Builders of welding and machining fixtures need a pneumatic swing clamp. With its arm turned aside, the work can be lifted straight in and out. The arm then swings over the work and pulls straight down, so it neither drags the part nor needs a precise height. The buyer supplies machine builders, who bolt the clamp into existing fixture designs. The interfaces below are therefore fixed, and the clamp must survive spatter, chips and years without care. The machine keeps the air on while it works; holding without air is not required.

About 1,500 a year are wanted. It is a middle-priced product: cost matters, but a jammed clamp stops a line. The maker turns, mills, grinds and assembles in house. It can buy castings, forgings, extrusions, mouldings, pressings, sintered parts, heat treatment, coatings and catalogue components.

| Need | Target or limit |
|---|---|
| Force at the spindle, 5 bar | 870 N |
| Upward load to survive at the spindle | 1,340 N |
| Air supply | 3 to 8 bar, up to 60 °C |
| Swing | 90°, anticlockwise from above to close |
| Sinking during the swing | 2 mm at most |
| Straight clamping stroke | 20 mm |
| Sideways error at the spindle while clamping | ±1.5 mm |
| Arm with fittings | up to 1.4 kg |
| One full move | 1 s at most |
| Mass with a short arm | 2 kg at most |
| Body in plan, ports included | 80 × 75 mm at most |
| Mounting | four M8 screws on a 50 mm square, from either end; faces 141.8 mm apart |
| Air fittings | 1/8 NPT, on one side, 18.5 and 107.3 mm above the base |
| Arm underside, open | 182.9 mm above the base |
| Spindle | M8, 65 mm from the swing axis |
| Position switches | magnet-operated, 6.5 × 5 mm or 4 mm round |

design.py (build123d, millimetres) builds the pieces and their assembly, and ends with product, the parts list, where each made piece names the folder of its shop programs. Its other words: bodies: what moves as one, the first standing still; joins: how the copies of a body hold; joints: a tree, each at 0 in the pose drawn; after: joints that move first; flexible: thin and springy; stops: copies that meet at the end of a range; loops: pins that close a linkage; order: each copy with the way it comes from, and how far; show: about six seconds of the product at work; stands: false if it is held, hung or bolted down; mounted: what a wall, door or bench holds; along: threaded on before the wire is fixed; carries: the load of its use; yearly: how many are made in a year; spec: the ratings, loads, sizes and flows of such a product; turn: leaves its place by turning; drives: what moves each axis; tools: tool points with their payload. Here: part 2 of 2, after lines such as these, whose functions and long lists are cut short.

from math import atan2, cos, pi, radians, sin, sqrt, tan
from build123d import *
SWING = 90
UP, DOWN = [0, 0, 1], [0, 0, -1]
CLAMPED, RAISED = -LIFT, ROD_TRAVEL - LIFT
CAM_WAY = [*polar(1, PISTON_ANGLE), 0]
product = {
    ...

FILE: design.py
    "order": [
        {"group": "gland", "steps": [
            {"put": ["Gland-1"]},
            {"put": ["Rod bush-1"], "from": UP, "travel": 40},
            {"put": ["Lip seal-1"], "from": DOWN, "travel": 20},
            {"put": ["Wiper-1"], "from": UP, "travel": 15},
            {"put": ["End O-ring-2"], "from": DOWN, "travel": 10},
            {"put": ["Bumper-2"], "from": DOWN, "travel": 10},
        ]},
        {"group": "piston", "steps": [
            {"put": ["Piston-1"]},
            {"put": ["Dowel bush-1"], "from": DOWN, "travel": 20},
            {"put": ["Dowel seal-1"], "from": DOWN, "travel": 15},
            {"put": ["Lip seal-2"], "from": DOWN, "travel": 40},
            {"put": ["Lip seal-3"], "from": UP, "travel": 15},
            {"put": ["Piston seal-1"], "from": UP, "travel": 30},
            {"put": ["Magnet ring-1"], "from": UP, "travel": 20},
        ]},
        {"group": "guide", "steps": [
            {"put": ["Guide-1"]},
            {"put": ["Bumper-1"], "from": UP, "travel": 10},
            {"put": ["Dowel-1"], "from": UP, "travel": 25},
        ]},
        {"group": "cover", "steps": [
            {"put": ["Arm seat-1"]},
            {"put": ["Weld cover-1"], "from": UP, "travel": 35},
        ]},
        {"group": "cap", "steps": [
            {"put": ["Bottom cap-1"]},
            {"put": ["Key pin-1"], "from": [1, 0, 0], "travel": 15},
            {"put": ["Key pin-2"], "from": UP, "travel": 15},
            {"put": ["End O-ring-1"], "from": UP, "travel": 10},
        ]},
        {"group": "cartridge", "steps": [
            {"put": ["Rod-1"]},
            {"put": ["Guide pin-1"], "from": DOWN, "travel": 20},
            {"put": ["Spring pin-1"], "from": [0, 1, 0], "travel": 25},
            {"put": ["Roller stud-1", "Roller-1"], "from": [1, 0, 0], "travel": 15},
            {"put": ["Roller stud-2", "Roller-2"], "from": [-1, 0, 0], "travel": 15},
            {"put": ["@guide"], "from": UP, "travel": 205},
            {"put": ["@piston"], "from": UP, "travel": 160},
            {"put": ["Cam pin-1"], "from": CAM_WAY, "travel": 50},
            {"put": ["Pin retainer-1"], "from": CAM_WAY, "travel": 15},
            {"put": ["Wear band-1"], "from": DOWN, "travel": 60},
            {"put": ["@cap"], "from": DOWN, "travel": 15},
            {"put": ["Sealing washer-1", "Sealing washer-2"], "from": DOWN, "travel": 15},
            {"put": ["Guide screw-1", "Guide screw-2"], "from": DOWN, "travel": 25},
        ]},
        {"put": ["Body-1"]},
        {"put": ["@cartridge"], "from": DOWN, "travel": 215},
        {"put": ["Retaining ring-1"], "from": DOWN, "travel": 15},
        {"put": ["@gland"], "from": UP, "travel": 95},
        {"put": ["Retaining ring-2"], "from": UP, "travel": 75},
        {"put": ["Side screw-1"], "from": [1, 0, 0], "travel": 25},
        {"put": ["@cover"], "from": UP, "travel": 70},
        {"put": ["Arm-1"], "from": UP, "travel": 45},
        {"put": ["Lock nut-1"], "from": UP, "travel": 20},
    ],
    "show": [
        {"move": {"arm.slide": RAISED}, "seconds": 0.9},
        {"move": {"arm.turn": -SWING}, "seconds": 1.5},
        {"move": {"arm.turn": 0}, "seconds": 1.5},
        {"move": {"arm.slide": CLAMPED}, "seconds": 1.3},
        {"move": {"arm.slide": 0}, "seconds": 0.6},
    ],
}
